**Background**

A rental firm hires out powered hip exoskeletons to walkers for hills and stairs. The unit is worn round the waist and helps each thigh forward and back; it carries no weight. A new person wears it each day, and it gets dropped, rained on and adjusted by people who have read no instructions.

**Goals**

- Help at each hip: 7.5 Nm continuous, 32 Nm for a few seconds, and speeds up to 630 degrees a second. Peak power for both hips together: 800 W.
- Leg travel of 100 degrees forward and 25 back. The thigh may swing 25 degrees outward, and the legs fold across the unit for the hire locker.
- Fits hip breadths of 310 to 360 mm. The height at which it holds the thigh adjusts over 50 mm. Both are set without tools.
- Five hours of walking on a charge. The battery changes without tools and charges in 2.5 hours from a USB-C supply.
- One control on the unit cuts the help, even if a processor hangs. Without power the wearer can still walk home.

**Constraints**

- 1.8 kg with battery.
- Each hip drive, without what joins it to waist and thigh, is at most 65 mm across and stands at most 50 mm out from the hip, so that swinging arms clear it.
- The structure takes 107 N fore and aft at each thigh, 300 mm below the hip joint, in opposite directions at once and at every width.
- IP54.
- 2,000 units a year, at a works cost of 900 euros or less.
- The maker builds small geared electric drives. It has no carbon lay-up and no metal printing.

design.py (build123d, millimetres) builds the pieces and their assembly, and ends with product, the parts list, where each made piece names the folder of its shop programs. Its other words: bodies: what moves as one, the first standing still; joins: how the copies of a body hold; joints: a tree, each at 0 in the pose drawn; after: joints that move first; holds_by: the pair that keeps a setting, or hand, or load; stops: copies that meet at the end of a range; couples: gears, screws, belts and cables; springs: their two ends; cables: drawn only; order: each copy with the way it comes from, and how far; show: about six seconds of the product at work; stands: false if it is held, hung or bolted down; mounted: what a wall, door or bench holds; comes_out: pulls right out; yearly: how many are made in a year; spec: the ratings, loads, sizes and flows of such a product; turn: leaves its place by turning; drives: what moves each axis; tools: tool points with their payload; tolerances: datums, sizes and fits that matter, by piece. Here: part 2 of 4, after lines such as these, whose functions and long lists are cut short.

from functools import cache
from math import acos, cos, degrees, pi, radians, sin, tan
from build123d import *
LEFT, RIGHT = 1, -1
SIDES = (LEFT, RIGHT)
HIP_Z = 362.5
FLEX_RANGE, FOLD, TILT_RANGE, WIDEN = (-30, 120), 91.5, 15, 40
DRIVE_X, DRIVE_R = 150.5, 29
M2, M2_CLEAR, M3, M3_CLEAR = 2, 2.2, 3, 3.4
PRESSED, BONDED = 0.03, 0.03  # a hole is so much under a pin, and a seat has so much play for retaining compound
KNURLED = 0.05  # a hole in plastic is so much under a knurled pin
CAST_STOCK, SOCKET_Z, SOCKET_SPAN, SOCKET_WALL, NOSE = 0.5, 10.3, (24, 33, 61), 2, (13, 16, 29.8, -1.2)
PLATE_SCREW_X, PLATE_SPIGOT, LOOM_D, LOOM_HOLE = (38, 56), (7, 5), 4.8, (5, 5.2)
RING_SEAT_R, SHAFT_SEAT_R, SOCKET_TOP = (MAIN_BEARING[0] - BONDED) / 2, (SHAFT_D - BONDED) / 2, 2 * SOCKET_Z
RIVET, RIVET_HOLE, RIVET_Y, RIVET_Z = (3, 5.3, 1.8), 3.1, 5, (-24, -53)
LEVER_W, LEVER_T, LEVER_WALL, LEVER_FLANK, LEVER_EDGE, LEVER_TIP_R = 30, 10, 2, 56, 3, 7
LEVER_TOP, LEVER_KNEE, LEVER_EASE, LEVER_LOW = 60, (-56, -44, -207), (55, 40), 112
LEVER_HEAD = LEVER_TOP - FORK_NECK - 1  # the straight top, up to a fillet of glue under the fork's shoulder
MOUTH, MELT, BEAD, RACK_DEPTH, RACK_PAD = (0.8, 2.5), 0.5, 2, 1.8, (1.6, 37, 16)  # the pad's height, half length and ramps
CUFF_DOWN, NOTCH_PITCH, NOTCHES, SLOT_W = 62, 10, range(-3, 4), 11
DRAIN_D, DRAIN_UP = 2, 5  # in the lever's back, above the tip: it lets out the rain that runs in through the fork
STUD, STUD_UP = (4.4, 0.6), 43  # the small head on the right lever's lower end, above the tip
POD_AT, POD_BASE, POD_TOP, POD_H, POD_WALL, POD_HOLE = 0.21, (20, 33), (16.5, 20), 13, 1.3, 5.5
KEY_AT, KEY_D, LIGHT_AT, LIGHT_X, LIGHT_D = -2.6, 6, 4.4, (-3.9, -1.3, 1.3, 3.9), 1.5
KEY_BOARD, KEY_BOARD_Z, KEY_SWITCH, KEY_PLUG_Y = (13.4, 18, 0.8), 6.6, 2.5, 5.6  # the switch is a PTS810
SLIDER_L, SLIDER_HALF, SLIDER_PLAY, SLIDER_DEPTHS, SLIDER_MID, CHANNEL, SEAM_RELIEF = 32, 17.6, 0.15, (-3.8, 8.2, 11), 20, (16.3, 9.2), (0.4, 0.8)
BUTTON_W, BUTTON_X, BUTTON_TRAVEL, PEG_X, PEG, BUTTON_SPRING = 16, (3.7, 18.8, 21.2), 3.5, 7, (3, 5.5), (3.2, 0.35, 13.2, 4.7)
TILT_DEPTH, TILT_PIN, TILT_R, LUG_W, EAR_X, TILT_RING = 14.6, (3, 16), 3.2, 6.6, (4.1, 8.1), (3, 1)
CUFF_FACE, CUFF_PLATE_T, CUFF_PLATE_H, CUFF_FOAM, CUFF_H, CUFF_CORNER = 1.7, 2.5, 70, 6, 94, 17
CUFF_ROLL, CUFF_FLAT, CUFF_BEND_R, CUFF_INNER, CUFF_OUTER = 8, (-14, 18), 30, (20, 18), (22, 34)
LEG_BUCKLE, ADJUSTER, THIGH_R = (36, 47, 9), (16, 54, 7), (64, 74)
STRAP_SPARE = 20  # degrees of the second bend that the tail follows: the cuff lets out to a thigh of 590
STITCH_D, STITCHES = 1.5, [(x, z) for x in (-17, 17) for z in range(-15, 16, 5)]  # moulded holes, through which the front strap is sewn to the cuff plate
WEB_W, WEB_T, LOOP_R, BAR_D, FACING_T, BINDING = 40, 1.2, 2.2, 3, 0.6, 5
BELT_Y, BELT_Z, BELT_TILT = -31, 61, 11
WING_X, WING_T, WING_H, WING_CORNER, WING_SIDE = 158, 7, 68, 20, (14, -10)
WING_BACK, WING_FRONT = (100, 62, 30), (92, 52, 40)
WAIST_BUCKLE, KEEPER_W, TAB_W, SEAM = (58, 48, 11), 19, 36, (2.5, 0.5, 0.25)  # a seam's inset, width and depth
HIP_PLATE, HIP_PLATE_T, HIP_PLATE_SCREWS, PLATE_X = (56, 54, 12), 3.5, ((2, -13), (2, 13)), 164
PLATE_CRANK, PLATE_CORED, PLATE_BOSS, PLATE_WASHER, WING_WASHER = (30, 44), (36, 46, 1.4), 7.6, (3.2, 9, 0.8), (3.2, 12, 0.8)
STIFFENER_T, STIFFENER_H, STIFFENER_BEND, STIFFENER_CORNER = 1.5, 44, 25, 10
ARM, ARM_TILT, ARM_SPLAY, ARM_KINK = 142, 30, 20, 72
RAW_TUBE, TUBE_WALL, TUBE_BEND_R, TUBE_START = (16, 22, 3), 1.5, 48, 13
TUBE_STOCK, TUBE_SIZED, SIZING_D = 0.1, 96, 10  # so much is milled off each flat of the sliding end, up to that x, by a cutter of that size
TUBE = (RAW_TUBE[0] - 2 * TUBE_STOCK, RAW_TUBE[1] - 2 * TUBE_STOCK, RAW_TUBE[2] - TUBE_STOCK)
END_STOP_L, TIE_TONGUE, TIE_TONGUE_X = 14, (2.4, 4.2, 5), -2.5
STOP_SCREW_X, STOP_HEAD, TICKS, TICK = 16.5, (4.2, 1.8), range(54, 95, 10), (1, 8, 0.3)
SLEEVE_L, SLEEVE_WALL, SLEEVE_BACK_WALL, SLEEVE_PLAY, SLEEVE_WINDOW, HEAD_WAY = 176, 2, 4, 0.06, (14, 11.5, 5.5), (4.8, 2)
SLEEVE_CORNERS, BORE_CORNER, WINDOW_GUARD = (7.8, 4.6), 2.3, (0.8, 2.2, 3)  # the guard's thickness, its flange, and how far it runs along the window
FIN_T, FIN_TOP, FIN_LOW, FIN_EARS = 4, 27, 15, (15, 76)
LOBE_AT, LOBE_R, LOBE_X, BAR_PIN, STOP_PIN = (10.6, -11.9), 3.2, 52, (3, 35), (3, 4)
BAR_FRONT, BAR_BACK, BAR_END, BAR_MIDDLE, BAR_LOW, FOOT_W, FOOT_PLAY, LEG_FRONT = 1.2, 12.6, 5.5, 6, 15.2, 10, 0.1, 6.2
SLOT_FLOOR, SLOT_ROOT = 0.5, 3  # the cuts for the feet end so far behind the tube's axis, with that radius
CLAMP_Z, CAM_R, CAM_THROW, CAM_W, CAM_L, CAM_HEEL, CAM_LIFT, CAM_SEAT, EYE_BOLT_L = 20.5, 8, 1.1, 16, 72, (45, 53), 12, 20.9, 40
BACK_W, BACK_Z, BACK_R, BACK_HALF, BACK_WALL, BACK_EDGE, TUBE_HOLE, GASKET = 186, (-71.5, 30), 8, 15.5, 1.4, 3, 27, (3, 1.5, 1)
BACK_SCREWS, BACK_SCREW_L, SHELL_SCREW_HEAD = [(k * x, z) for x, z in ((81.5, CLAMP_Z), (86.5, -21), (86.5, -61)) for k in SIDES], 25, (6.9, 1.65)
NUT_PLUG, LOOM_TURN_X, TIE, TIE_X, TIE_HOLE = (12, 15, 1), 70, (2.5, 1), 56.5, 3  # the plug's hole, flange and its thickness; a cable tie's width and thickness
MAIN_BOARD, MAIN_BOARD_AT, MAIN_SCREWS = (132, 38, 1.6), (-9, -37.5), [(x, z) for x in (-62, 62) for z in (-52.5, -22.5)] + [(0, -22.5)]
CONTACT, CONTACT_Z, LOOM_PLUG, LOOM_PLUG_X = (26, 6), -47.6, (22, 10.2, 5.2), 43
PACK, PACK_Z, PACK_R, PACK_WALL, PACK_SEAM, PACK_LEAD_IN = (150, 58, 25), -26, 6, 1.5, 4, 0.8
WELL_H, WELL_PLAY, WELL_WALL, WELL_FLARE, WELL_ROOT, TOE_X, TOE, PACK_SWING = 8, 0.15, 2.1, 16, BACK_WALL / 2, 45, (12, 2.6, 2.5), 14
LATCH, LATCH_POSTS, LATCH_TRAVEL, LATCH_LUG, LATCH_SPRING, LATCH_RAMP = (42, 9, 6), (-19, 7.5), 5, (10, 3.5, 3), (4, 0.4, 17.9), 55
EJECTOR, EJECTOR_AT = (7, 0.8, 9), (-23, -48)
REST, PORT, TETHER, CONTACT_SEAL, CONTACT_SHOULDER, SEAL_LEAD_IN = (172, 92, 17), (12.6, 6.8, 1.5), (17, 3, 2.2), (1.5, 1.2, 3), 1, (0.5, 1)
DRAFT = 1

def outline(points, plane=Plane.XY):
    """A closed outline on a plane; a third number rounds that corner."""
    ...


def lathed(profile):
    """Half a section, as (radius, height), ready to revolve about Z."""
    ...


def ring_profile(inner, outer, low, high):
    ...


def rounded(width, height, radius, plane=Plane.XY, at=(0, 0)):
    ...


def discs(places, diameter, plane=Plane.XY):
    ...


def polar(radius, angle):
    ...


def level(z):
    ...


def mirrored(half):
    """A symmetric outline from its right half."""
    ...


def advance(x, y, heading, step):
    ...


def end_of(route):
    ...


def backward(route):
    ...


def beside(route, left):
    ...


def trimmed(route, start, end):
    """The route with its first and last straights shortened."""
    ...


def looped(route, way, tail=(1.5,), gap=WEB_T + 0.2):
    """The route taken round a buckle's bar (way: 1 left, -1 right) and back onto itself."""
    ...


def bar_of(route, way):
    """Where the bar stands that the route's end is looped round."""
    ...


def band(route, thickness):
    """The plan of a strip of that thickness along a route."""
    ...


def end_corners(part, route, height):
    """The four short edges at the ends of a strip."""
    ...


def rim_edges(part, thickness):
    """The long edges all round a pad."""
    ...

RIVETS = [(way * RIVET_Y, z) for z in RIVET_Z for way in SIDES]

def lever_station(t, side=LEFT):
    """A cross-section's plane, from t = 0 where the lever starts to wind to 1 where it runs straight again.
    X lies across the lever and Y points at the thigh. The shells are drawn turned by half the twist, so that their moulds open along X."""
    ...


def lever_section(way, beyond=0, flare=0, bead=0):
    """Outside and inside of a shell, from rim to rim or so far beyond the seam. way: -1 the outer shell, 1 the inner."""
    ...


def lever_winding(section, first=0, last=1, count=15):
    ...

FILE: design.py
def lever_foot(way, inside, beyond=0, bead=0):
    """The straight lower end with its round tip: the shell's outside, or the room in it."""
    less = LEVER_WALL / sin(radians(LEVER_FLANK)) * inside - beyond / tan(radians(LEVER_FLANK))
    knee = lever_station(1)
    seam = Plane(knee.origin, x_dir=knee.x_dir * -way, z_dir=knee.y_dir * way)
    with BuildPart() as foot:
        half, tip = LEVER_W / 2 - less, less - LEVER_LOW
        extrude(outline(mirrored([(half, tip, LEVER_TIP_R - less), (half, 20)]), level(-beyond)), LEVER_T / 2 - LEVER_WALL * inside + beyond, taper=90 - LEVER_FLANK)
        if bead:
            by = bead / tan(radians(LEVER_FLANK))
            extrude(outline(mirrored([(half - by, tip + by, LEVER_TIP_R - less - by), (half - by, 20)])), LEVER_T, mode=Mode.INTERSECT)
        if not inside:
            fillet(foot.faces().sort_by(Axis.Z)[-1].edges().sort_by(Axis.Y)[:-1], LEVER_EDGE)
        split(bisect_by=Plane.XZ)
    return foot.part.transform_shape(seam.reverse_transform)


def notched_slot():
    """Seen on the lever's back, about the cuff's middle setting."""
    with BuildSketch() as sketch:
        RectangleRounded(SLOT_W, NOTCH_PITCH * (len(NOTCHES) - 1) + PEG[0] + 0.3, 1.05)
        with Locations(*[(0, k * NOTCH_PITCH) for k in NOTCHES]):
            RectangleRounded(2 * PEG_X + PEG[0] + 0.1, PEG[0] + 0.3, 1.05)
    return sketch.sketch


def slot_seat(side=LEFT):
    """On the lever's seam, at the cuff's middle setting: Z points at the thigh."""
    slide = lever_station(1, side).offset(-side * CUFF_DOWN)
    return Plane(slide.origin, x_dir=-slide.x_dir, z_dir=slide.y_dir)


def drain_seat(side=LEFT):
    """On the seam, at the lowest point of the hollow."""
    seat = slot_seat(side)
    return seat.shift_origin(seat.from_local_coords((0, side * (CUFF_DOWN - LEVER_LOW + DRAIN_UP))))


def rack_pad():
    """Inside the back, under the notches: they are blind, and the section stays closed."""
    (height, half, ramp), room = RACK_PAD, LEVER_T / 2 - LEVER_WALL
    side = outline(mirrored([(half, room - height), (half + ramp / 2, room), (half + ramp / 2, room + 0.3)]), Plane.YZ)
    with BuildPart() as pad:
        extrude(side, LEVER_W / 2 - LEVER_WALL - 0.6, both=True)
    return pad.part.transform_shape(slot_seat().reverse_transform)


def lever_mouth(way, beyond=1):
    """A flare that leads the blade in and clears the radii at its root."""
    (flare, length), top = MOUTH, lever_station(0).offset(LEVER_HEAD)
    sections = [outline(lever_section(way, beyond, more)[1], top.offset(z)).face().outer_wire() for more, z in ((-flare / 4, -1.25 * length), (flare, 0))]
    return Solid.make_loft(sections, ruled=True)


@cache
def lever_moulding(way, melt=0):
    """As welded; with melt, the back as it is moulded."""
    bead = BEAD * (way == 1 and not melt)
    outside, inside = lever_section(way, melt, bead=bead)
    section = [*outside, *inside[::-1]]
    with BuildPart() as foot:
        add(lever_foot(way, False, melt))
        add(lever_foot(way, True, melt, bead), mode=Mode.SUBTRACT)
        if way == 1:
            add(rack_pad())
    with BuildPart() as head:
        extrude(outline(section, lever_station(0)), LEVER_HEAD)
        add(lever_mouth(way), mode=Mode.SUBTRACT)
    with BuildPart() as shell:
        add(foot.part)
        add(lever_winding(section), clean=False)
        add(head.part, clean=False)
    return shell.part


def rivet_seat(side=LEFT):
    """On the seam, with its origin on the hinge's axis: Y runs up the lever, and Z points at the thigh."""
    top = lever_station(0, side)
    return Plane((0, 0, 0), x_dir=Vector(0, 0, 1).cross(top.y_dir), z_dir=top.y_dir)


def make_lever_back(side, melt=0):
    """As welded; with melt, as it goes into the nest."""
    with BuildPart() as shell:
        add(lever_moulding(1, melt), clean=False)
        extrude(slot_seat().offset(LEVER_T / 2 - RACK_DEPTH) * notched_slot(), LEVER_T, mode=Mode.SUBTRACT, clean=False)
        extrude(discs(RIVETS, RIVET_HOLE, rivet_seat()), LEVER_T, mode=Mode.SUBTRACT, clean=False)
        extrude(discs([(0, 0)], DRAIN_D, drain_seat()), LEVER_T, mode=Mode.SUBTRACT, clean=False)
        if side == RIGHT:
            mirror(about=Plane.YZ, mode=Mode.REPLACE)
    return shell.part


def pod_seat(side=RIGHT):
    """On the lever's face: Z points out of it and Y up it."""
    at = lever_station(POD_AT, side)
    return Plane(at.origin - at.y_dir * LEVER_T / 2, x_dir=at.x_dir * side, z_dir=-at.y_dir)


def lever_stud():
    """Moulded with the shell"""
    at, sunk = lever_station(1).offset(STUD_UP - LEVER_LOW), 0.5
    with BuildPart() as stud:
        extrude(discs([(0, 0)], STUD[0] + 2 * sunk, Plane(at.origin - at.y_dir * (LEVER_T / 2 - sunk), z_dir=-at.y_dir)), STUD[1] + sunk, taper=45)
    return stud.part


def make_lever_face(side):
    with BuildPart() as shell:
        add(lever_moulding(-1), clean=False)
        extrude(discs(RIVETS, RIVET_HOLE, rivet_seat()), -LEVER_T, mode=Mode.SUBTRACT, clean=False)
        if side == RIGHT:
            add(lever_stud(), clean=False)
            extrude(discs([(0, 0)], POD_HOLE, pod_seat(LEFT).offset(1)), -LEVER_WALL - 2, mode=Mode.SUBTRACT, clean=False)  # way for the key's lead
            mirror(about=Plane.YZ, mode=Mode.REPLACE)
    return shell.part


# ---- Control pod on the right lever
def pod_body(inside):
    less, sunk = POD_WALL * inside, 4
    spread = [(a - b) * sunk / POD_H for a, b in zip(POD_BASE, POD_TOP)]
    with BuildPart() as body:
        loft([rounded(POD_BASE[0] + spread[0] - 2 * less, POD_BASE[1] + spread[1] - 2 * less, 8 - less, level(-sunk)), rounded(POD_TOP[0] - 2 * less, POD_TOP[1] - 2 * less, 5 - less, level(POD_H - less))])
        fillet(body.edges().group_by(Axis.Z)[-1], 2.2 - less)
    return body.part


def pod_ground():
    """The lever's face carried on to each side, as the pod sees it, with a glue line."""
    slab = lever_winding(mirrored([(45, -LEVER_T / 2 - 0.05), (45, 25)]), 0.02, 0.46, 7)
    return pod_seat().location.inverse() * slab.mirror(Plane.YZ)


def pod_ledges():
    with BuildPart() as ledges:
        for way in SIDES:
            extrude(rounded(0.9, 12, 0.3, level(KEY_BOARD_Z + KEY_BOARD[2]), (way * (KEY_BOARD[0] / 2 - 0.9), 0)), POD_H - KEY_BOARD_Z - KEY_BOARD[2] - 1, taper=-DRAFT)
    return ledges.part


def pod_windows():
    with BuildPart() as windows:
        extrude(discs([(0, KEY_AT)], KEY_D + 0.3, level(POD_H - POD_WALL)), POD_WALL)
        extrude(discs([(x, LIGHT_AT) for x in LIGHT_X], LIGHT_D, level(POD_H - POD_WALL)), POD_WALL)
    return windows.part


def make_control_pod():
    with BuildPart() as pod:
        add(pod_body(0))
        add(pod_body(1), mode=Mode.SUBTRACT)
        add(pod_ledges())
        add(pod_windows(), mode=Mode.SUBTRACT)
        add(pod_ground(), mode=Mode.SUBTRACT)
    return pod.part


def make_key_mat():
    """Clear silicone: key, plunger and four light guides on one skin, which the board presses to the pod by four legs"""
    under, board = POD_H - POD_WALL, KEY_BOARD_Z + KEY_BOARD[2]
    with BuildPart() as mat:
        extrude(rounded(10.2, 13.6, 1, level(under), (0, -0.4)), -0.8)
        extrude(discs([(0, KEY_AT)], KEY_D, level(under)), POD_WALL + 1, taper=2)
        extrude(discs([(x, LIGHT_AT) for x in LIGHT_X], LIGHT_D + 0.2, level(under)), POD_WALL, taper=1)
        extrude(discs([(0, KEY_AT)], 2.4, level(under - 0.8)), board + KEY_SWITCH + 0.2 - under + 0.8, taper=3)
        extrude(discs([(way * 4.3, y) for way in SIDES for y in (-4.4, 1.2)], 1.5, level(under - 0.8)), board - 0.3 - under + 0.8, taper=2)
    return mat.part


def make_board(size, radius, holes=(), hole=M2_CLEAR):
    with BuildPart() as board:
        extrude(rounded(*size[:2], radius), size[2])
        if holes:
            extrude(discs(holes, hole), size[2], mode=Mode.SUBTRACT)
    return board.part


def make_key_board():
    return make_board(KEY_BOARD, 3)


# ---- Cuff. X is outboard along the pad, Y points at the thigh, Z runs along the lever; all but the plate's askew ears is the same both ways up
def slider_channel():
    """The buttons' way across the slider, which the mould's slide forms."""
    floor = Plane((0, CHANNEL[1], 0), x_dir=(1, 0, 0), z_dir=(0, -1, 0))
    with BuildPart() as channel:
        extrude(outline(mirrored([(30, -CHANNEL[0] / 2), (30, CHANNEL[0] / 2)]), floor), 25, taper=-0.6)
        for way in SIDES:
            stop = way * (BUTTON_X[1] - BUTTON_TRAVEL)
            extrude(outline([(stop, -CHANNEL[0] / 2), (way * 30, -CHANNEL[0] / 2), (way * 30, CHANNEL[0] / 2), (stop, CHANNEL[0] / 2)], floor), -3)
        extrude(discs([(way * PEG_X, 0) for way in SIDES], PEG[0] + 0.3, floor), -(SLIDER_DEPTHS[2] - CHANNEL[1]) - 0.1)
    return channel.part


def tilt_bore():
    with BuildPart() as bore:
        extrude(discs([(TILT_DEPTH, 0)], TILT_PIN[0] + 0.2, Plane.YZ.offset(-LUG_W / 2 - 0.5)), 40)
    return bore.part


def make_cuff_slider():
    lip, back, belly = SLIDER_DEPTHS
    run, edge, bed = 1 / tan(radians(LEVER_FLANK)), LEVER_W / 2 + SLIDER_PLAY, LEVER_T / 2 + SLIDER_PLAY - 0.1
    deep, wide = SEAM_RELIEF
    relief = [(edge - wide * run, -wide), (edge + deep, -wide / 2), (edge + deep, wide / 2), (edge - wide * run, wide)]
    with BuildPart() as slider:
        extrude(outline(mirrored([(SLIDER_HALF, back, 1.5), (SLIDER_HALF, lip, 1.2), (edge + lip * run, lip), *relief, (edge - bed * run, bed)])), SLIDER_L / 2, both=True, taper=0.5)
        extrude(outline(mirrored([(SLIDER_HALF - 1.5, belly, 1), (SLIDER_HALF - 1.5, back - 1)])), SLIDER_MID / 2, both=True, taper=0.5)
        with BuildPart() as lug:
            with BuildSketch(Plane.YZ):
                with Locations((TILT_DEPTH, 0)):
                    Circle(TILT_R)
                add(outline([(belly - 0.5, -TILT_R - 0.3), (TILT_DEPTH, -TILT_R), (TILT_DEPTH, TILT_R), (belly - 0.5, TILT_R + 0.3)]))
            extrude(amount=LUG_W, both=True)
            extrude(outline(mirrored([(LUG_W / 2, belly - 2), (LUG_W / 2, TILT_DEPTH + 5)])), 5, both=True, taper=1, mode=Mode.INTERSECT)
        add([slider_channel(), tilt_bore()], mode=Mode.SUBTRACT)
    return slider.part


BUTTON_DEPTHS = (LEVER_T / 2 + 0.2, CHANNEL[1] - 0.1)
BUTTON_BACK = BUTTON_DEPTHS[1] + 1.6  # the pad's hidden edge, toward the cuff
BUTTON_BED = Plane((0, BUTTON_DEPTHS[1], 0), x_dir=(1, 0, 0), z_dir=(0, -1, 0))


def button_moulding():
    nose, pad, outer = BUTTON_X
    half, seat, gap, at = BUTTON_W / 2, BUTTON_SPRING[2] / 2, BUTTON_SPRING[0] / 2 + 0.1, BUTTON_SPRING[3]
    side = [(outer - 1, half), (nose, half), (nose, at + gap), (seat, at + gap), (seat, at - gap), (nose, at - gap)]
    with BuildPart() as button:
        extrude(outline(side + [(x, -z) for x, z in side[::-1]], BUTTON_BED), BUTTON_DEPTHS[1] - BUTTON_DEPTHS[0], taper=0.6)
        pad_plan = rounded(outer - pad, BUTTON_W, 1, BUTTON_BED, ((pad + outer) / 2, 0))
        extrude(pad_plan, BUTTON_DEPTHS[1] + 2, taper=DRAFT)
        extrude(pad_plan, BUTTON_DEPTHS[1] - BUTTON_BACK, taper=DRAFT)
    return button.part


def make_slide_button():
    with BuildPart() as button:
        add(button_moulding())
        extrude(discs([(PEG_X, 0)], PEG[0] - KNURLED, BUTTON_BED), 5, mode=Mode.SUBTRACT)
    return button.part


CUFF_FRONT = Plane((0, CUFF_FACE, 0), x_dir=(1, 0, 0), z_dir=(0, -1, 0))


def cuff_route():
    """The plate's front, from the pad's inner end to its outer; the pin is at the origin."""
    x, y, heading, steps = backward((CUFF_FLAT[0], CUFF_FACE, 180, [(CUFF_BEND_R, -CUFF_INNER[0]), CUFF_INNER[1]]))
    return x, y, heading, [*steps, CUFF_FLAT[1] - CUFF_FLAT[0], (CUFF_BEND_R, CUFF_OUTER[0]), CUFF_OUTER[1]]


def cuff_ears():
    """About the tilt pin. Their shoulders meet the slider at full tilt."""
    reach = 8.5
    shoulder = (SLIDER_DEPTHS[2] - 0.08 - TILT_DEPTH + reach * sin(radians(TILT_RANGE))) / cos(radians(TILT_RANGE))
    with BuildPart() as ears:
        with BuildSketch(Plane.YZ):
            Circle(TILT_R)
            add(outline([(CUFF_FACE + 1, -reach - 1), (shoulder, -reach), (shoulder, reach), (CUFF_FACE + 1, reach + 1)]))
        extrude(amount=EAR_X[1] + 1, both=True)
        with BuildSketch(CUFF_FRONT.offset(-1)):
            with Locations(*[(way * sum(EAR_X) / 2, 0) for way in SIDES]):
                Rectangle(EAR_X[1] - EAR_X[0], 24)
        extrude(amount=8, taper=0.6, mode=Mode.INTERSECT)
    return ears.part


def cuff_plate_moulding(side):
    """Its ears stand askew, so that the strap lies level on the leaning lever."""
    askew = Rot(0, side * CUFF_ROLL, 0)
    with BuildPart() as plate:
        extrude(band(beside(cuff_route(), CUFF_PLATE_T / 2), CUFF_PLATE_T), CUFF_H / 2, both=True)
        extrude(rounded(60, CUFF_PLATE_H, 12, CUFF_FRONT.offset(1), (0.5, 0)), -15, taper=-DRAFT, mode=Mode.INTERSECT)
        add(askew * cuff_ears())
        extrude(discs(STITCHES, STITCH_D, CUFF_FRONT.offset(1)), -CUFF_PLATE_T - 3, mode=Mode.SUBTRACT)
        extrude(askew * rounded(2 * EAR_X[0] - 0.4, 9, 1, CUFF_FRONT), -CUFF_PLATE_T, mode=Mode.SUBTRACT)
    return plate.part


def make_cuff_plate(side):
    with BuildPart() as plate:
        add(cuff_plate_moulding(side))
        extrude(Rot(0, side * CUFF_ROLL, 0) * discs([(0, 0)], TILT_PIN[0] - KNURLED, Plane.YZ), EAR_X[1] + 1, both=True, mode=Mode.SUBTRACT)
    return plate.part


def make_strip(route, thickness, height, corner=0, edge=0):
    """Cloth or foam along a route, with round corners and soft edges."""
    with BuildPart() as strip:
        extrude(band(route, thickness), height / 2, both=True)
        if corner:
            fillet(end_corners(strip, route, height), corner)
        if edge:
            fillet(rim_edges(strip, thickness), edge)
    return strip.part


def make_stitched(route, thickness, height, corner):
    """A strip with a seam all round its outer face."""
    (inset, width, depth), face = SEAM, beside(route, thickness / 2)
    lines = [make_strip(trimmed(face, by, by), 2 * depth * k, height - 2 * by) for k, by in ((1, inset - width / 2), (1.5, inset + width / 2))]
    with BuildPart() as strip:
        add(make_strip(route, thickness, height, corner))
        add(lines[0] - lines[1], mode=Mode.SUBTRACT)
    return strip.part


CUFF_FACING = trimmed(beside(cuff_route(), CUFF_PLATE_T + FACING_T / 2), BINDING - 1, BINDING - 1)
CUFF_PAD = beside(cuff_route(), CUFF_PLATE_T + FACING_T + CUFF_FOAM / 2)


def make_cuff_facing():
    return make_strip(CUFF_FACING, FACING_T, CUFF_H - 2 * BINDING + 2, CUFF_CORNER - BINDING + 1)


def make_cuff_pad():
    return make_strip(CUFF_PAD, CUFF_FOAM, CUFF_H, CUFF_CORNER, 2.6)


def leg_straps():
    """Routes of the front and the back strap, and the places of the buckle and the adjuster between them."""
    lead, inner_turn, outer_turn, last_turn = 11, 28, 53, 55
    x, y, heading, steps = backward(trimmed(beside(cuff_route(), -WEB_T / 2), 6, 0))
    inward = (x, y, heading, [*steps, (10, -inner_turn), lead])
    x, y, heading, steps = backward(inward)
    front = (x, y, heading, [*steps, (10, outer_turn), lead])
    buckle, adjuster = bar_of(inward, 1) * Pos(LEG_BUCKLE[0] / 2, 0), bar_of(front, -1) * Pos(ADJUSTER[0] / 2, 0)
    start, end = advance(*end_of(front), ADJUSTER[0]), advance(*end_of(inward), LEG_BUCKLE[0])
    slant = 360 - CUFF_INNER[0] - inner_turn - last_turn
    round_thigh = lambda a, b: (*start, [lead, (THIGH_R[0], 180 - start[2] % 360), a, (THIGH_R[1], slant - 180), b, (15, last_turn), lead])
    x, y, _ = end_of(round_thigh(0, 0))
    b = (end[1] - y) / sin(radians(slant))
    back = round_thigh(x + b * cos(radians(slant)) - end[0], b)
    gap, steps = WEB_T + 0.6, back[3]
    tail = (3.3, (THIGH_R[0] + gap, steps[1][1]), steps[2], (THIGH_R[1] + gap, STRAP_SPARE), 2)
    keeper = beside((*back[:3], steps[:3]), -gap / 2)
    return looped(backward(looped(backward(front), 1)), -1), looped(backward(looped(backward(back), 1, tail, gap)), -1), buckle, adjuster, advance(*end_of(keeper), -steps[2] / 2)


FRONT_STRAP, BACK_STRAP, LEG_BUCKLE_AT, ADJUSTER_AT, TAIL_LOOP_AT = leg_straps()
STRAP_WINDOW, TAIL_LOOP = (21.5, 23, 1), (2 * WEB_T + 0.6, WEB_W + 2, 12, 0.8)


def make_front_strap():
    """It hangs on the plate's ears, and is sewn to the plate on each side of them."""
    with BuildPart() as strap:
        add(make_strip(FRONT_STRAP, WEB_T, WEB_W))
        extrude(rounded(*STRAP_WINDOW, Plane.XZ), 3, both=True, mode=Mode.SUBTRACT)
    return strap.part


def make_back_strap():
    return make_strip(BACK_STRAP, WEB_T, WEB_W)


def make_tail_loop():
    """An elastic loop round the back strap and its tail"""
    depth, height, length, thickness = TAIL_LOOP
    with BuildPart() as loop:
        extrude(rounded(depth + 2 * thickness, height + 2 * thickness, 1 + thickness, Plane.YZ), length / 2, both=True)
        extrude(rounded(depth, height, 1, Plane.YZ), length, both=True, mode=Mode.SUBTRACT)
    return loop.part


def keeper_route(thickness, rise, foot):
    """A bridge over the webbing, with its feet on y = 0."""
    radius, slope = 1.6 * thickness, 45
    ramp = (rise - 2 * radius * (1 - cos(radians(slope)))) / sin(radians(slope))
    steps = [foot, (radius, slope), ramp, (radius, -slope), WEB_W + 1, (radius, -slope), ramp, (radius, slope), foot]
    return -end_of((0, 0, 0, steps))[0] / 2, thickness / 2, 0, steps


BELT_KEEPER, CUFF_KEEPER = keeper_route(1, 2 * WEB_T + 0.3, 3.5), keeper_route(2, CUFF_PLATE_T + WEB_T + 0.1, 9)


def make_belt_keeper():
    return make_stitched(BELT_KEEPER, 1, KEEPER_W, 1.5)


def make_cuff_keeper():
    return make_stitched(CUFF_KEEPER, 2, KEEPER_W, 5)


def keeper_place(route, way, along):
    """Upright on the route's last straight, on its left (1) or right (-1)."""
    x, y, heading = advance(*end_of(route), along - route[3][-1])
    out = Vector(polar(1, heading + 90 * way))
    return Plane((x, y, 0), x_dir=(0, 0, 1), z_dir=Vector(0, 0, 1).cross(out)).location


def buckle_end(bar, inner, height, thickness):
    """Two cheeks and the bar that the webbing goes round, from x = inner outward."""
    way = 1 if bar > inner else -1
    with BuildPart() as end:
        for z in (-height / 2, WEB_W / 2 + 0.5):
            extrude(outline([(inner, -thickness / 2), (bar + way * 3.4, -2.8, 2), (bar + way * 3.4, 2.8, 2), (inner, thickness / 2)], level(z)), (height - WEB_W) / 2 - 0.5)
        extrude(discs([(bar, 0)], BAR_D), WEB_W / 2 + 1, both=True)
    return end.part


def buckle_prongs(span, height, thickness, play):
    seam = 4.5 - span / 2 + span / 9
    with BuildPart() as prongs:
        for way in SIDES:
            with Locations((seam, 0, way * (height / 2 - 3.6))):
                Box(span * 0.56 + play, thickness - 4 + 2 * play, 4 + 2 * play, align=(Align.MIN, Align.CENTER, Align.CENTER))
    return prongs.part

def make_buckle_socket(span, height, thickness):
    """Side-release buckle for 40 mm webbing; span lies between its two bars."""
    seam, back = 4.5 - span / 2 + span / 9, span / 2 - 4.5
    with BuildPart() as socket:
        extrude(rounded(thickness, height, 3, Plane.YZ.offset(seam)), back - seam)
        extrude(discs([(seam + span * 0.34, way * (height / 2 + span / 3 - 5)) for way in SIDES], span / 1.5, Plane.XZ), thickness, both=True, mode=Mode.SUBTRACT)
        add(buckle_prongs(span, height, thickness, 0.1), mode=Mode.SUBTRACT)
        add(buckle_end(span / 2, back - 1, height - 1, thickness - 3))
    return socket.part


def make_buckle_plug(span, height, thickness):
    seam, back = 4.5 - span / 2 + span / 9, 4.5 - span / 2
    with BuildPart() as plug:
        extrude(rounded(thickness, height, 3, Plane.YZ.offset(back)), seam - back)
        chamfer(plug.faces().sort_by(Axis.X)[-1].edges(), 0.8)
        add(buckle_prongs(span, height, thickness, 0))
        add(buckle_end(-span / 2, back + 1, height - 1, thickness - 3))
    return plug.part


def make_adjuster():
    """Ladder lock for 40 mm webbing."""
    span, height, thickness = ADJUSTER
    with BuildPart() as adjuster:
        extrude(rounded(span + 12, height, 6, Plane.XZ), thickness / 2, both=True)
        fillet(adjuster.edges().filter_by(Axis.Y, reverse=True), 1.5)
        with Locations(*[(way * (span / 2 + 1), 0) for way in SIDES]):
            Box(12, thickness, WEB_W + 1, mode=Mode.SUBTRACT)
        extrude(discs([(way * span / 2, 0) for way in SIDES], BAR_D), WEB_W / 2 + 1, both=True)
    return adjuster.part


# ---- Belt, about the middle of the waist. The left wing is drawn; turned over, it is the right
def wing_route():
    x, y, heading, steps = backward((WING_X, WING_SIDE[0], 90, [WING_BACK[:2], WING_BACK[2]]))
    return x, y, heading, [*steps, WING_SIDE[0] - WING_SIDE[1], (WING_FRONT[0], -WING_FRONT[1]), WING_FRONT[2]]


WING = wing_route()
WING_FACING = trimmed(beside(WING, (WING_T + FACING_T) / 2), BINDING, BINDING)
WING_FACE_X = WING_X + WING_T / 2 + FACING_T
STIFFENER_X = WING_X + WING_T / 2 - STIFFENER_T


def stiffener_route():
    x, y, heading, steps = backward((WING_X, WING_SIDE[0], 90, [(WING_BACK[0], STIFFENER_BEND), 1]))
    return beside((x, y, heading, [*steps, WING_SIDE[0] - WING_SIDE[1], (WING_FRONT[0], -STIFFENER_BEND), 1]), (WING_T - STIFFENER_T) / 2)


STIFFENER = stiffener_route()


def waist_strap():
    """From its seam on the wing to the buckle, round the bar, and back through the keeper to a tab."""
    seam, turn = 15, 30
    radius = WING_FRONT[0] + WING_FACE_X - WING_X + WEB_T / 2
    start = advance(*advance(WING_FACE_X + WEB_T / 2, WING_SIDE[1], -90, (radius, -seam)), -2)
    steps = [2, (radius, seam - WING_FRONT[1]), WING_FRONT[2] + 1, (turn, WING_FRONT[1] - 90)]
    out = (*start, [*steps, end_of((*start, steps))[0] - WAIST_BUCKLE[0] / 2])
    home = backward(beside(out, WEB_T + 0.2))
    x, y, _ = end_of(looped(out, 1, ()))
    tail = [home[3][0] - (x - home[0]), *home[3][1:]]
    x, y, heading, steps = beside(out, 2 * WEB_T + 0.2)
    arc = (steps[1][0], steps[1][1] + 13)
    return looped(out, 1, tail), (*advance(x, y, heading, -1), [3, arc, 3]), bar_of(out, 1) * Pos(WAIST_BUCKLE[0] / 2, 0)


WAIST_STRAP, STRAP_TAB, WAIST_BUCKLE_AT = waist_strap()


def make_belt_wing():
    with BuildPart() as wing:
        add(make_strip(WING, WING_T, WING_H, WING_CORNER, 3))
        add(make_strip(trimmed(beside(STIFFENER, 0.5), -0.5, -0.5), STIFFENER_T + 1, STIFFENER_H + 1, STIFFENER_CORNER), mode=Mode.SUBTRACT)
        extrude(discs(HIP_PLATE_SCREWS, WING_WASHER[1] + 0.5, Plane.YZ.offset(WING_X)), WING_T, both=True, mode=Mode.SUBTRACT)
    return wing.part


def make_wing_layer(route, thickness, height, corner):
    """With holes for the hip plate's bosses."""
    with BuildPart() as layer:
        add(make_strip(route, thickness, height, corner))
        extrude(discs(HIP_PLATE_SCREWS, PLATE_BOSS + 0.2, Plane.YZ.offset(WING_X)), WING_T, mode=Mode.SUBTRACT)
    return layer.part


def make_wing_facing():
    return make_wing_layer(WING_FACING, FACING_T, WING_H - 2 * BINDING, WING_CORNER - BINDING)


def make_wing_stiffener():
    """The facing and the waist strap are sewn through it, so that it spreads the hip plate's load and takes the belt's pull."""
    return make_wing_layer(STIFFENER, STIFFENER_T, STIFFENER_H, STIFFENER_CORNER)


def make_waist_strap():
    return make_strip(WAIST_STRAP, WEB_T, WEB_W)


def make_strap_tab():
    return make_stitched(STRAP_TAB, WEB_T, TAB_W, 1.5)


BELT = Pos(0, BELT_Y, HIP_Z + BELT_Z) * Rot(BELT_TILT, 0, 0)
PLATE_RISE = DRIVE_X + SOCKET_TOP - PLATE_X
PLATE_FIXINGS = [tuple((BELT.inverse() * Pos(0, *polar(r, ARM_TILT)) * Pos(0, 0, HIP_Z)).position)[1:] for r in PLATE_SCREW_X]


def plate_underside(rest):
    """From the side, as (y, out): the cranked underside, closed by the given corners."""
    return outline([(0, 0), (PLATE_CRANK[0] + 2, 0), (PLATE_CRANK[1], PLATE_RISE), (120, PLATE_RISE), *rest], Plane.XZ)


def plate_coring():
    """Under the plate, ahead of the arm."""
    return extrude(rounded(*PLATE_CORED[:2], 9, at=(4 + (PLATE_CORED[0] - HIP_PLATE[0]) / 2, 0)), PLATE_CORED[2], taper=DRAFT)


def make_hip_plate(side):
    """It carries the wing, 4 mm inside the hinge's way, and is cranked out to the drive's socket behind that. Drawn in the belt's axes, with Z out from the hip."""
    (length, height, corner), depth = HIP_PLATE, PLATE_X - WING_FACE_X
    (y0, z0), (y1, z1) = PLATE_FIXINGS
    top, through = PLATE_RISE + PLATE_SPIGOT[1], PLATE_X - STIFFENER_X
    coring = plate_coring()
    with BuildPart() as arm:
        extrude(outline([(length / 2 - 14, height / 2 - 9), (length / 2 - 14, 1 - height / 2), (y0 - 17, 1 - height / 2, 8), (y0 - 5.5, z0 - 9.7, 5), (y1 + 10, z1 - 4.5, 7), (y1 + 6, z1 + 14, 20),
                         (length / 2 + 2, height / 2 - 9, 10)]), top, taper=DRAFT)
        extrude(plate_underside([(120, top), (PLATE_CRANK[1] - 1, top), (PLATE_CRANK[0] - 1, HIP_PLATE_T), (0, HIP_PLATE_T)]), 80, both=True, mode=Mode.INTERSECT)
    with BuildPart() as plate:
        extrude(rounded(length, height, corner), HIP_PLATE_T)
        fillet(plate.edges().group_by(Axis.Z)[-1], HIP_PLATE_T - 0.7)
        add(arm.part)
        extrude(rounded(length - 1, height - 1, corner), -depth, taper=DRAFT)
        extrude(rounded(length - 4.6, height - 4.6, corner - 1.8), -depth, taper=-DRAFT, mode=Mode.SUBTRACT)
        add(coring, mode=Mode.SUBTRACT)
        extrude(discs(HIP_PLATE_SCREWS, WING_WASHER[1], level(PLATE_CORED[2])), -depth - PLATE_CORED[2], taper=DRAFT)
        extrude(discs(HIP_PLATE_SCREWS, PLATE_BOSS, level(-depth)), depth - through, taper=DRAFT)
        extrude(discs(HIP_PLATE_SCREWS, 4, level(1)), -through - 1, mode=Mode.SUBTRACT)
        extrude(discs(PLATE_FIXINGS, PLATE_SPIGOT[0] + 0.1), top, mode=Mode.SUBTRACT)
        if side == RIGHT:
            mirror(about=Plane.YZ, mode=Mode.REPLACE)
    return plate.part


def make_hip_rest():
    """Three cushions on one back: over the spine and beside it"""
    with BuildPart() as rest:
        extrude(rounded(*REST[:2], 24), REST[2] - 7, taper=3)
        fillet(rest.edges().group_by(Axis.Z)[-1], 5)
        for x, width in ((-50, 44), (0, 34), (50, 44)):
            extrude(rounded(width, REST[1] - 22, 15, level(REST[2] - 7), (x, 0)), 7, taper=12)
        fillet(rest.edges().group_by(Axis.Z)[-1], 4)
        extrude(discs([(0, CLAMP_Z)], NUT_PLUG[1] + 1), REST[2], taper=-3, mode=Mode.SUBTRACT)  # way to the clamp's nut
    return rest.part


TUBE_CORNER = DRIVE_X + SOCKET_Z - (ARM - ARM_KINK) * tan(radians(ARM_SPLAY))
TUBE_TANGENTS = [TUBE_BEND_R * tan(radians(a) / 2) for a in (90 - ARM_SPLAY, ARM_SPLAY)]
TUBE_ROUTE = (TUBE_START, 0, 0, [TUBE_CORNER - TUBE_TANGENTS[0] - TUBE_START, (TUBE_BEND_R, 90 - ARM_SPLAY), (ARM - ARM_KINK) / cos(radians(ARM_SPLAY)) - sum(TUBE_TANGENTS),
                                 (TUBE_BEND_R, ARM_SPLAY), ARM_KINK - TUBE_TANGENTS[1] - SOCKET_SPAN[1]])
STOP_HOLE, END_STOP_HOLE = 2.4, 1.8


def tube_section(plane, more=0):
    return rounded(TUBE[0] + 2 * more, TUBE[1] + 2 * more, TUBE[2] + more, plane)


def make_frame_tube():
    """Flat-sided, which keys it in sleeve and socket; small corners put the flats' load close to the walls behind them. The sliding end is milled to size. The scale's ticks are on its back."""
    place, steps = TUBE_ROUTE[:3], TUBE_ROUTE[3]
    back = Plane((0, -TUBE[0] / 2, 0), x_dir=(1, 0, 0), z_dir=(0, 1, 0))
    with BuildPart() as tube:
        with BuildLine():
            for step in steps:
                start, place = place, advance(*place, step)
                JernArc(start[:2], polar(1, start[2]), *step) if isinstance(step, tuple) else Line(start[:2], place[:2])
        with BuildSketch(Plane.YZ.offset(TUBE_START)):
            add(tube_section(Plane.XY, TUBE_STOCK))
            add(tube_section(Plane.XY, TUBE_STOCK - TUBE_WALL), mode=Mode.SUBTRACT)
        sweep()
        for way in SIDES:
            for plane, size in ((Plane.XY, TUBE[0]), (Plane.XZ, TUBE[1])):
                cut = [(0, way * size / 2), (TUBE_SIZED + SIZING_D / 2, way * size / 2, SIZING_D / 2), (TUBE_SIZED + SIZING_D / 2, way * (size / 2 + SIZING_D)), (0, way * (size / 2 + SIZING_D))]
                extrude(outline(cut, plane), TUBE[1], both=True, mode=Mode.SUBTRACT)
        extrude(discs([(STOP_SCREW_X, 0)], STOP_HOLE, back), TUBE_WALL + 1, mode=Mode.SUBTRACT)
        with BuildSketch(back):
            with Locations(*[(x, 0) for x in TICKS]):
                SlotOverall(TICK[1], TICK[0], rotation=90)
        extrude(amount=TICK[2], mode=Mode.SUBTRACT)
    return tube.part


def end_stop_moulding():
    inside = TUBE_WALL - TUBE_STOCK
    with BuildPart() as stop:
        extrude(tube_section(Plane.XY, -0.2), -1.5)
        extrude(tube_section(Plane.XY, -inside - 0.05), END_STOP_L, taper=0.5)
        extrude(rounded(TUBE[0] - 2 * (inside + 1.8), TUBE[1] - 2 * (inside + 1.8), 1, level(-1.5)), END_STOP_L + 1.5, taper=-0.5, mode=Mode.SUBTRACT)
        loft([rounded(4.6, 4.8, 1, level(-1.5), (-3.4, 0)), rounded(4.3, 4.5, 0.85, level(END_STOP_L), (-3.4, 0))])
        extrude(rounded(*TIE_TONGUE[:2], 0.9, level(END_STOP_L), (TIE_TONGUE_X, 0)), TIE_TONGUE[2], taper=0.5)
    return stop.part


def make_end_stop():
    """It lines the tube's mouth for the loom, which is tied to the tongue on its inner end, and takes the screw that stops the slide."""
    with BuildPart() as stop:
        add(end_stop_moulding())
        extrude(discs([(0, STOP_SCREW_X - TUBE_START)], END_STOP_HOLE, Plane.YZ), -TUBE[0], mode=Mode.SUBTRACT)
    return stop.part


GUIDE_L, GUIDE_PLAY, WIPER = (BACK_W - SLEEVE_L) / 2, 0.2, (1.5, 0.5, -0.1)


def guide_bore():
    with BuildPart() as bore:
        loft([tube_section(Plane.XY, GUIDE_PLAY + 0.05), tube_section(level(GUIDE_L), GUIDE_PLAY), tube_section(level(GUIDE_L + WIPER[0]), WIPER[2])], ruled=True)
    return bore.part


def make_tube_guide():
    """Soft: the shells squeeze its outside. The tube runs free in it, and only a thin lip wipes it."""
    length, thickness, grip = WIPER
    with BuildPart() as guide:
        extrude(discs([(0, 0)], TUBE_HOLE + 0.3), GUIDE_L, taper=0.6)
        loft([tube_section(level(GUIDE_L), GUIDE_PLAY + thickness), tube_section(level(GUIDE_L + length), grip + thickness)])
        add(guide_bore(), mode=Mode.SUBTRACT)
    return guide.part


SLEEVE_TURN = ARM_TILT - BELT_TILT
SLEEVE_BACK = Plane((0, 0, 0), x_dir=(-1, 0, 0), z_dir=(0, *polar(1, SLEEVE_TURN)))
SLEEVE_UNDER = Plane((0, 0, 0), x_dir=(1, 0, 0), z_dir=(0, *polar(1, SLEEVE_TURN - 90)))
FACING_BACK = Plane((0, 0, 0), x_dir=(1, 0, 0), z_dir=(0, 1, 0))
# A stop screw's head runs from a pin in the sleeve's back to a foot of the clamp bar
STOP_PIN_X, FOOT_X = STOP_SCREW_X - (STOP_HEAD[0] + STOP_PIN[0]) / 2, STOP_SCREW_X + WIDEN + STOP_HEAD[0] / 2
SLEEVE_REAR, SLEEVE_BELLY, BAR_HALF = TUBE[0] / 2 + SLEEVE_PLAY + SLEEVE_BACK_WALL, TUBE[1] / 2 + SLEEVE_PLAY + SLEEVE_WALL, FOOT_X + FOOT_W
BAR_TAPER = [(BAR_MIDDLE, BAR_FRONT), (FOOT_X - 6, BAR_BACK - BAR_END)]
BAR_HOLE, BAR_HOLES = 5, [(way * x, y) for way in SIDES for x, y in ((12, 7.3), (19, 7.7), (26, 8.2))]  # they lighten the beam along its middle


def sleeve_bore(stock=0):
    """Broached, with corners that clear the tube's unmilled ones."""
    more = SLEEVE_PLAY - stock
    return rounded(TUBE[0] + 2 * more, TUBE[1] + 2 * more, BORE_CORNER - stock, Plane.XY.rotated((0, 0, SLEEVE_TURN)))


def sleeve_section(stock=0):
    """Across the wearer's back, as (y, z): a closed box, which carries one hip's torque to the other, with a fin, a lobe for the clamp bar's pins and a way for the stop screws' heads."""
    turned, front = Plane.XY.rotated((0, 0, SLEEVE_TURN)), TUBE[0] / 2 + SLEEVE_PLAY + SLEEVE_WALL
    corners = [(y, SLEEVE_BELLY, r) for y, r in zip((SLEEVE_REAR, -front), SLEEVE_CORNERS)]
    with BuildSketch() as sketch:
        add(outline([*corners, *[(y, -z, r) for y, z, r in corners[::-1]]], turned))
        add(outline([(-FIN_T, 5), (0, 5), (0, FIN_TOP, 0.6), (-FIN_T, FIN_TOP, 0.6)]))
        with Locations(LOBE_AT):
            Circle(LOBE_R)
        add(sleeve_bore(stock), mode=Mode.SUBTRACT)
        add(rounded(2 * HEAD_WAY[1], HEAD_WAY[0], 0.4, turned, (TUBE[0] / 2 + SLEEVE_PLAY, 0)), mode=Mode.SUBTRACT)
    return sketch.sketch


def make_window_guard():
    """Edge strip round one end of the looms' window, in the axes of the sleeve's underside."""
    (thickness, flange, run), (length, width, corner) = WINDOW_GUARD, SLEEVE_WINDOW
    with BuildPart() as guard:
        extrude(rounded(length, width, corner), 0.2 - SLEEVE_WALL)
        extrude(rounded(length + flange, width - 2, 3.6), thickness)
        extrude(rounded(length - 2 * thickness, width - 2 * thickness, corner - thickness), SLEEVE_WALL, both=True, mode=Mode.SUBTRACT)
        split(bisect_by=Plane.YZ.offset(length / 2 - run))
    return guard.part


def make_clamp_sleeve():
    """Only two short cuts across its back, for the clamp bar's feet, and the looms' window open the box. The cuts end in round roots, clear of the bore's corners."""
    ears, feet = [way * sum(FIN_EARS) / 2 for way in SIDES], [way * (FOOT_X + FOOT_W / 2) for way in SIDES]
    with BuildPart() as sleeve:
        extrude(Plane.YZ * sleeve_section(), SLEEVE_L / 2, both=True)
        for x in ears:
            extrude(rounded(FIN_EARS[1] - FIN_EARS[0], 20, 4.1, FACING_BACK.offset(-FIN_T - 1), (x, -FIN_LOW - 10)), FIN_T + 2, mode=Mode.SUBTRACT)
        for x in feet:
            extrude(rounded(FOOT_W + 2 * FOOT_PLAY, 2 * SLEEVE_REAR, SLOT_ROOT, SLEEVE_UNDER, (x, -SLOT_FLOOR - SLEEVE_REAR)), FIN_TOP, both=True, mode=Mode.SUBTRACT)
        for way in SIDES:
            extrude(discs([LOBE_AT], BAR_PIN[0] + 0.05, Plane.YZ.offset(way * SLEEVE_L / 2)), -way * (BAR_PIN[1] + 1), mode=Mode.SUBTRACT)
        extrude(discs([(0, -CLAMP_Z)], CAM_SEAT_RING[0], FACING_BACK), -FIN_T, mode=Mode.SUBTRACT)
        extrude(discs([(x, -z) for x, z in BACK_SCREWS[:2]], M3_CLEAR, FACING_BACK), -FIN_T, mode=Mode.SUBTRACT)
        extrude(discs([(way * STOP_PIN_X, 0) for way in SIDES], STOP_PIN[0] - PRESSED, SLEEVE_BACK), SLEEVE_REAR, mode=Mode.SUBTRACT)
        extrude(rounded(*SLEEVE_WINDOW, SLEEVE_UNDER), SLEEVE_BELLY, mode=Mode.SUBTRACT)
        extrude(outline(mirrored([(LOBE_X, -15), (LOBE_X, 15)]), SLEEVE_UNDER.offset(SLEEVE_BELLY)), 2 * LOBE_R, mode=Mode.SUBTRACT)
    return sleeve.part


def bar_section():
    """As (y, z): the beam, and a leg that hangs from it, lies flat on the tube's back, and ends in an eye."""
    on_back = lambda out, up: tuple(Vector(TUBE[0] / 2 + out, up).rotate(Axis.Z, SLEEVE_TURN))[:2]
    flat, (y, z) = TUBE[1] / 2 - BORE_CORNER, LOBE_AT
    with BuildSketch() as sketch:
        add(outline([(BAR_FRONT, BAR_LOW), (LEG_FRONT, BAR_LOW), (LEG_FRONT, 12), on_back(0, flat), on_back(0, -flat - 3), (y - 1, z), (y + LOBE_R, z), (y + LOBE_R, 8), (BAR_BACK, BAR_LOW),
                     (BAR_BACK, FIN_TOP, 1), (BAR_FRONT, FIN_TOP, 1)]))
        with Locations(LOBE_AT):
            Circle(LOBE_R)
    return sketch.sketch


def make_clamp_bar():
    """The cam's 1,300 N press each foot on its tube with 1,400 N. That beds the tube's flats in the sleeve against 15 Nm, and holds the width with 500 N; a higher peak closes a quarter of a degree
    of play, between hard-anodised faces. The bar gives 1.1 mm, and the seat has 1.6 to go. The lock nut sets it, through a plugged hole in the front shell."""
    front = [*BAR_TAPER, (BAR_HALF + 1, BAR_TAPER[-1][1]), (BAR_HALF + 1, 0)]
    with BuildPart() as bar:
        extrude(Plane.YZ * bar_section(), BAR_HALF, both=True)
        extrude(outline(mirrored([(FOOT_X, -BAR_LOW), (FOOT_X, 20)]), FACING_BACK), BACK_HALF, mode=Mode.SUBTRACT)
        extrude(outline(mirrored(front), level(BAR_LOW)), FIN_TOP, dir=(0, 0, 1), mode=Mode.SUBTRACT)
        extrude(discs([(0, -CLAMP_Z)], CAM_SEAT_RING[0], FACING_BACK), BAR_BACK, mode=Mode.SUBTRACT)
        extrude(discs(BAR_HOLES, BAR_HOLE), FIN_TOP, mode=Mode.SUBTRACT)
        extrude(discs([LOBE_AT], BAR_PIN[0] - PRESSED, Plane.YZ), BAR_HALF, both=True, mode=Mode.SUBTRACT)
    return bar.part


CAM_PAST, CAM_OPEN, CAM_PIN, CAM_SLOT, SADDLE_W, SADDLE_H, SADDLE_T, SADDLE_R, SEAT_TRAVEL = 12, 192.3, 5, (6.2, 7), 12, 2.5, 1.2, 11, 1.6
CAM_SEAT_RING, SEAT_HEAD = (5.3, 10, CAM_SEAT - SADDLE_T - BAR_BACK), (14, 1)
SEAT_GLAND = (6.6, 8.7, 2.6, 1.3)  # bore and groove for two O-rings, where the groove starts, their width
SEAT_BORE, SEAT_BOSS_Z, SEAT_LEAD_IN = CAM_SEAT_RING[1] + 0.3, CAM_SEAT - SADDLE_T - SEAT_HEAD[1] - SEAT_TRAVEL, (0.8, 20)  # in the rear shell; the lead-in's length and angle
CAM_PIN_Y = CAM_SEAT + CAM_R + CAM_THROW * cos(radians(CAM_PAST))
CAM_CENTRE = polar(CAM_THROW, -90 - CAM_PAST)


def make_cam_seat():
    (bore, outside, height), (room, groove, start, width) = CAM_SEAT_RING, SEAT_GLAND
    with BuildPart() as seat:
        revolve(lathed(ring_profile(bore / 2, outside / 2, 0, height)), Axis.Z)
        revolve(lathed(ring_profile(groove / 2, outside, start, start + width)), Axis.Z, mode=Mode.SUBTRACT)
        revolve(lathed(ring_profile(bore / 2, SEAT_HEAD[0] / 2, height - SEAT_HEAD[1], height)), Axis.Z)
        extrude(discs([(0, 0)], room), width, mode=Mode.SUBTRACT)
    return seat.part


def saddle_section():
    with BuildSketch() as sketch:
        Rectangle(SADDLE_W, SADDLE_H, align=(Align.CENTER, Align.MIN))
        with Locations((CAM_CENTRE[0], SADDLE_T + SADDLE_R)):
            Circle(SADDLE_R, mode=Mode.SUBTRACT)
    return sketch.sketch


def make_cam_saddle():
    """Brass, which does not creep under the preload. Its dish bears the cam over its whole width, at 260 MPa of the 400 that would mark it."""
    with BuildPart() as saddle:
        extrude(Plane.XZ * saddle_section(), CAM_W / 2, both=True)
        extrude(discs([(0, 0)], CAM_SEAT_RING[0]), SADDLE_T + 2, mode=Mode.SUBTRACT)
    return saddle.part


def cam_outline():
    """About its pin, shut: the eccentric has gone past centre, the heel lies on the shell, and the tip stands off it for a finger, which opens it with about 40 N."""
    shell, (heel, toe) = BACK_HALF - CAM_PIN_Y, CAM_HEEL
    with BuildSketch() as sketch:
        with Locations(CAM_CENTRE):
            Circle(CAM_R)
        add(outline([(2, -2), (22, -2, 30), (heel, shell, 8), (toe, shell, 8), (CAM_L, shell + CAM_LIFT, 1.2), (CAM_L - 1.5, shell + CAM_LIFT + 2.4, 1.2), (toe - 1, shell + 3, 5), (heel + 0.7, shell + 3, 5),
                     (23, 1.6, 30), (2, 3)]))
        fillet([v for v in sketch.vertices() if 6 < v.X < 8.5], 3.5)
    return sketch.sketch


def make_cam_lever():
    with BuildPart() as lever:
        extrude(cam_outline(), CAM_W / 2, both=True)
        extrude(outline([(-10, -12), (CAM_SLOT[1], -12), (CAM_SLOT[1], 12), (-10, 12)]), CAM_SLOT[0] / 2, both=True, mode=Mode.SUBTRACT)
        Cylinder((CAM_PIN - PRESSED) / 2, CAM_W, mode=Mode.SUBTRACT)
    return lever.part


def make_eye_bolt():
    """DIN 444 M5, with its eye at the origin and its shank on -Y."""
    with BuildPart() as bolt:
        Cylinder(6, 6)
        extrude(discs([(0, 0)], 5, Plane.XZ), EYE_BOLT_L)
        Cylinder(2.52, 6, mode=Mode.SUBTRACT)
    return bolt.part


# ---- Back unit. Its shells are drawn with X across the back, Y up, and Z out of the seam
def tray(width, height, radius, depth, edge, at=(0, 0), base=0):
    with BuildPart() as body:
        extrude(rounded(width, height, radius, level(base), at), depth, taper=DRAFT)
        fillet(body.faces().sort_by(Axis.Z)[-1].edges(), edge)
    return body.part


def back_body(less=0):
    return tray(BACK_W - 2 * less, BACK_Z[1] - BACK_Z[0] - 2 * less, BACK_R - less, BACK_HALF - GASKET[2] / 2 - less, BACK_EDGE - less, (0, sum(BACK_Z) / 2), GASKET[2] / 2)


def back_shell():
    with BuildPart() as shell:
        add(back_body())
        add(back_body(BACK_WALL), mode=Mode.SUBTRACT)
        extrude(discs([(0, 0)], TUBE_HOLE, Plane.YZ), BACK_W, both=True, mode=Mode.SUBTRACT)
    return shell.part


BOSS_TOPS = [FIN_T] * 2 + [0] * 4  # the upper two lie on the sleeve's fin


def make_front_shell():
    inside, board = BACK_HALF - BACK_WALL, -MAIN_BOARD_AT[0]
    with BuildPart() as shell:
        add(back_shell())
        for at, top in zip(BACK_SCREWS, BOSS_TOPS):
            extrude(discs([at], 7, level(top)), inside - top + 0.1, taper=-0.5)
            extrude(discs([at], 4, level(top)), 5, mode=Mode.SUBTRACT)
            extrude(discs([at], 3.5, level(top + 5)), inside - top - 5, taper=DRAFT, mode=Mode.SUBTRACT)
        extrude(discs(MAIN_SCREWS, 5, level(board)), inside - board + 0.1, taper=-DRAFT)
        extrude(discs(MAIN_SCREWS, 1.8, level(board)), inside - board + 0.4, mode=Mode.SUBTRACT)
        extrude(discs([(0, CLAMP_Z)], NUT_PLUG[0], level(inside)), BACK_WALL, mode=Mode.SUBTRACT)  # for a socket wrench on the clamp's nut
    return shell.part


def make_nut_plug():
    hole, flange, thickness = NUT_PLUG
    with BuildPart() as plug:
        revolve(lathed([(0, thickness), (flange / 2, thickness), (flange / 2, 0), (hole / 2 + 0.1, 0), (hole / 2 + 0.1, -BACK_WALL), (hole / 2 + 0.5, -BACK_WALL), (hole / 2 - 0.3, -BACK_WALL - 1),
                        (hole / 2 - 1.5, -BACK_WALL - 1), (hole / 2 - 1.5, 0), (0, 0)]), Axis.Z)
    return plug.part


# The latch lies under the battery's lower edge, turned half round, with its origin at the lug's middle
LATCH_SEAT = Pos(0, PACK_Z - PACK[1] / 2 - LATCH_LUG[1] - 0.5 - LATCH[1] / 2, BACK_HALF) * Rot(0, 0, 180)
LATCH_GUIDE, HOOK_Z = 7, PACK_SEAM + 0.15
LATCH_SPRING_X = LATCH_POSTS[0] + LATCH_GUIDE / 2


def round_contact(more, plane=Plane.XY, at=(0, 0)):
    return rounded(CONTACT[0] + 2 * more, CONTACT[1] + 2 * more, 1 + more, plane, at)


SEAL_Z = BACK_HALF - 0.2 - CONTACT_SEAL[2]


def make_contact_seal():
    """It stands on the contact block's shoulder, and its tapered nose leads it into the shell."""
    with BuildPart() as seal:
        extrude(round_contact(CONTACT_SEAL[0] - 0.1), CONTACT_SEAL[2])
        chamfer(seal.faces().sort_by(Axis.Z)[-1].edges(), SEAL_LEAD_IN[0])
        extrude(round_contact(-0.1), CONTACT_SEAL[2], mode=Mode.SUBTRACT)
    return seal.part


def toe_windows():
    """In the well's upper wall; the mould's slide forms them."""
    with BuildPart() as windows:
        with Locations(*[(way * TOE_X, PACK_Z + PACK[1] / 2 + WELL_PLAY - WELL_ROOT - 0.2, BACK_HALF) for way in SIDES]):
            Box(TOE[0] + 0.8, 50, HOOK_Z, align=(Align.CENTER, Align.MIN, Align.MIN))
    return windows.part


def battery_well():
    """Its rim flares, to lead the battery in and to let it swing about its toes. Its root is rounded on both sides, the inner under the battery's chamfer."""
    around = lambda more, z: rounded(PACK[0] + 2 * more, PACK[1] + 2 * more, PACK_R + more, level(BACK_HALF + z), (0, PACK_Z))
    with BuildPart() as well:
        extrude(around(WELL_PLAY + WELL_WALL, 0), WELL_H, taper=0.6)
        loft([around(WELL_PLAY, 0), around(WELL_PLAY + 0.05, HOOK_Z), around(WELL_PLAY + 0.05 + (WELL_H - HOOK_Z) * tan(radians(WELL_FLARE)), WELL_H)], ruled=True, mode=Mode.SUBTRACT)
        root = well.edges().group_by(Axis.Z)[0]
        extrude(around(WELL_PLAY + WELL_WALL + 2 * WELL_ROOT, 0), -BACK_WALL)
        fillet([e for e in well.edges() if any((e @ 0.5 - r @ 0.5).length < 1e-3 for r in root)], WELL_ROOT)
        extrude(rounded(25, 8, 1, level(BACK_HALF), (6.5, PACK_Z - PACK[1] / 2)), WELL_H, taper=-3, mode=Mode.SUBTRACT)  # for the lug and the latch's hook
        extrude(discs(BACK_SCREWS, SHELL_SCREW_HEAD[0] + 0.4, level(BACK_HALF)), WELL_H, taper=-0.6, mode=Mode.SUBTRACT)
        add(toe_windows(), mode=Mode.SUBTRACT)
    return well.part


def seat_bore():
    """The cam seat's O-ring enters by a lead-in with rounded edges."""
    radius, (length, angle), low, top = SEAT_BORE / 2, SEAT_LEAD_IN, BACK_HALF - BACK_WALL - 1, SEAT_BOSS_Z
    mouth = radius + length * tan(radians(angle))
    with BuildPart() as bore:
        revolve(lathed([(0, low), (radius, low), (radius, top - length, 0.5), (mouth, top, 0.2), (mouth + 2, top), (mouth + 2, top + 1), (0, top + 1)]), Axis.Z)
    return bore.part


def make_rear_shell():
    """With the battery's well, the ejector's pocket, and the two guides that the latch slides on. Seen from behind, X runs the other way."""
    inside, posts, pocket = BACK_HALF - BACK_WALL, [(x, 0) for x in LATCH_POSTS], BACK_HALF - EJECTOR[2]
    with BuildPart() as shell:
        add(back_shell())
        extrude(discs(BACK_SCREWS, 6), inside + 0.1, taper=-0.5)
        add(battery_well())
        for post in posts:
            extrude(LATCH_SEAT * rounded(LATCH_GUIDE, LATCH[1] - 3.4, 1, at=post), LATCH[2] - 1.9, taper=DRAFT)
        extrude(LATCH_SEAT * discs(posts, 4.6), LATCH[2] + 0.2, taper=0.5)
        extrude(LATCH_SEAT * discs(posts, 1.8, level(0.8 - BACK_WALL)), 10, mode=Mode.SUBTRACT)
        extrude(discs([EJECTOR_AT], EJECTOR[0] + 3.2, level(inside + 0.1)), pocket - inside - 1.4, taper=0.6)
        extrude(discs([EJECTOR_AT], EJECTOR[0] + 0.4, level(pocket)), EJECTOR[2], taper=-0.6, mode=Mode.SUBTRACT)
        extrude(discs([EJECTOR_AT], EJECTOR[0] - 2 * EJECTOR[1] - 0.1, level(pocket)), 1.5)  # the spring's end coil is bonded round it
        extrude(discs(BACK_SCREWS, M3_CLEAR - 0.1, level(BACK_HALF)), -BACK_HALF, taper=-0.6, mode=Mode.SUBTRACT)
        extrude(discs(BACK_SCREWS, 5.4, level(BACK_HALF)), -0.8, mode=Mode.SUBTRACT)  # for an O-ring under each head
        extrude(discs([(0, CLAMP_Z)], CAM_SEAT_RING[1] + 3, level(BACK_HALF - 0.5)), SEAT_BOSS_Z - BACK_HALF + 0.5, taper=3)
        extrude(rounded(SEAT_HEAD[0], 1.3, 0.4, level(BACK_HALF), (0, CLAMP_Z - CAM_W / 2 - 0.75)), CAM_SEAT + 1 - BACK_HALF, taper=0.6)  # keeps saddle and lever from swivelling
        with Locations((0, CLAMP_Z)):
            add(seat_bore(), mode=Mode.SUBTRACT)
        extrude(round_contact(CONTACT_SEAL[1] + 1.5, level(inside + 0.1), (0, CONTACT_Z)), SEAL_Z - SEAL_LEAD_IN[1] - inside - 0.1, taper=DRAFT)
        extrude(round_contact(CONTACT_SEAL[1], level(BACK_HALF), (0, CONTACT_Z)), -5, mode=Mode.SUBTRACT)
        loft([round_contact(CONTACT_SEAL[1] + more, level(SEAL_Z - down), (0, CONTACT_Z)) for more, down in ((0, 0), SEAL_LEAD_IN)], mode=Mode.SUBTRACT)
    return shell.part


def gasket_outline(way):
    """The seam's upper (1) or lower (-1) half, between the tube holes."""
    end, edge, half, width = way * TUBE_HOLE / 2, BACK_Z[way > 0], BACK_W / 2, GASKET[0]
    outer = [(half, end), (half, edge, BACK_R), (-half, edge, BACK_R), (-half, end)]
    return outer + [(width - half, end), (width - half, edge - way * width, BACK_R - width), (half - width, edge - way * width, BACK_R - width), (half - width, end)]


def make_gasket(way):
    with BuildPart() as gasket:
        extrude(outline(gasket_outline(way)), GASKET[1])
    return gasket.part


def latch_hook():
    """From the side. It covers the lug by all but 1 mm of the travel, and its ramp runs on 1.5 past the lug's edge."""
    tip, end = LATCH_TRAVEL - 1 - LATCH_LUG[0] / 2, -LATCH_LUG[0] / 2 - 1.5
    top = HOOK_Z + 0.8 + (tip - end) * tan(radians(LATCH_RAMP))
    return [(end - 6, HOOK_Z), (tip, HOOK_Z), (tip, HOOK_Z + 0.8), (end, top), (end - 5.7, top)]


LATCH_HOOK, LATCH_MIDDLE = latch_hook(), (sum(LATCH_POSTS) + LATCH_TRAVEL) / 2
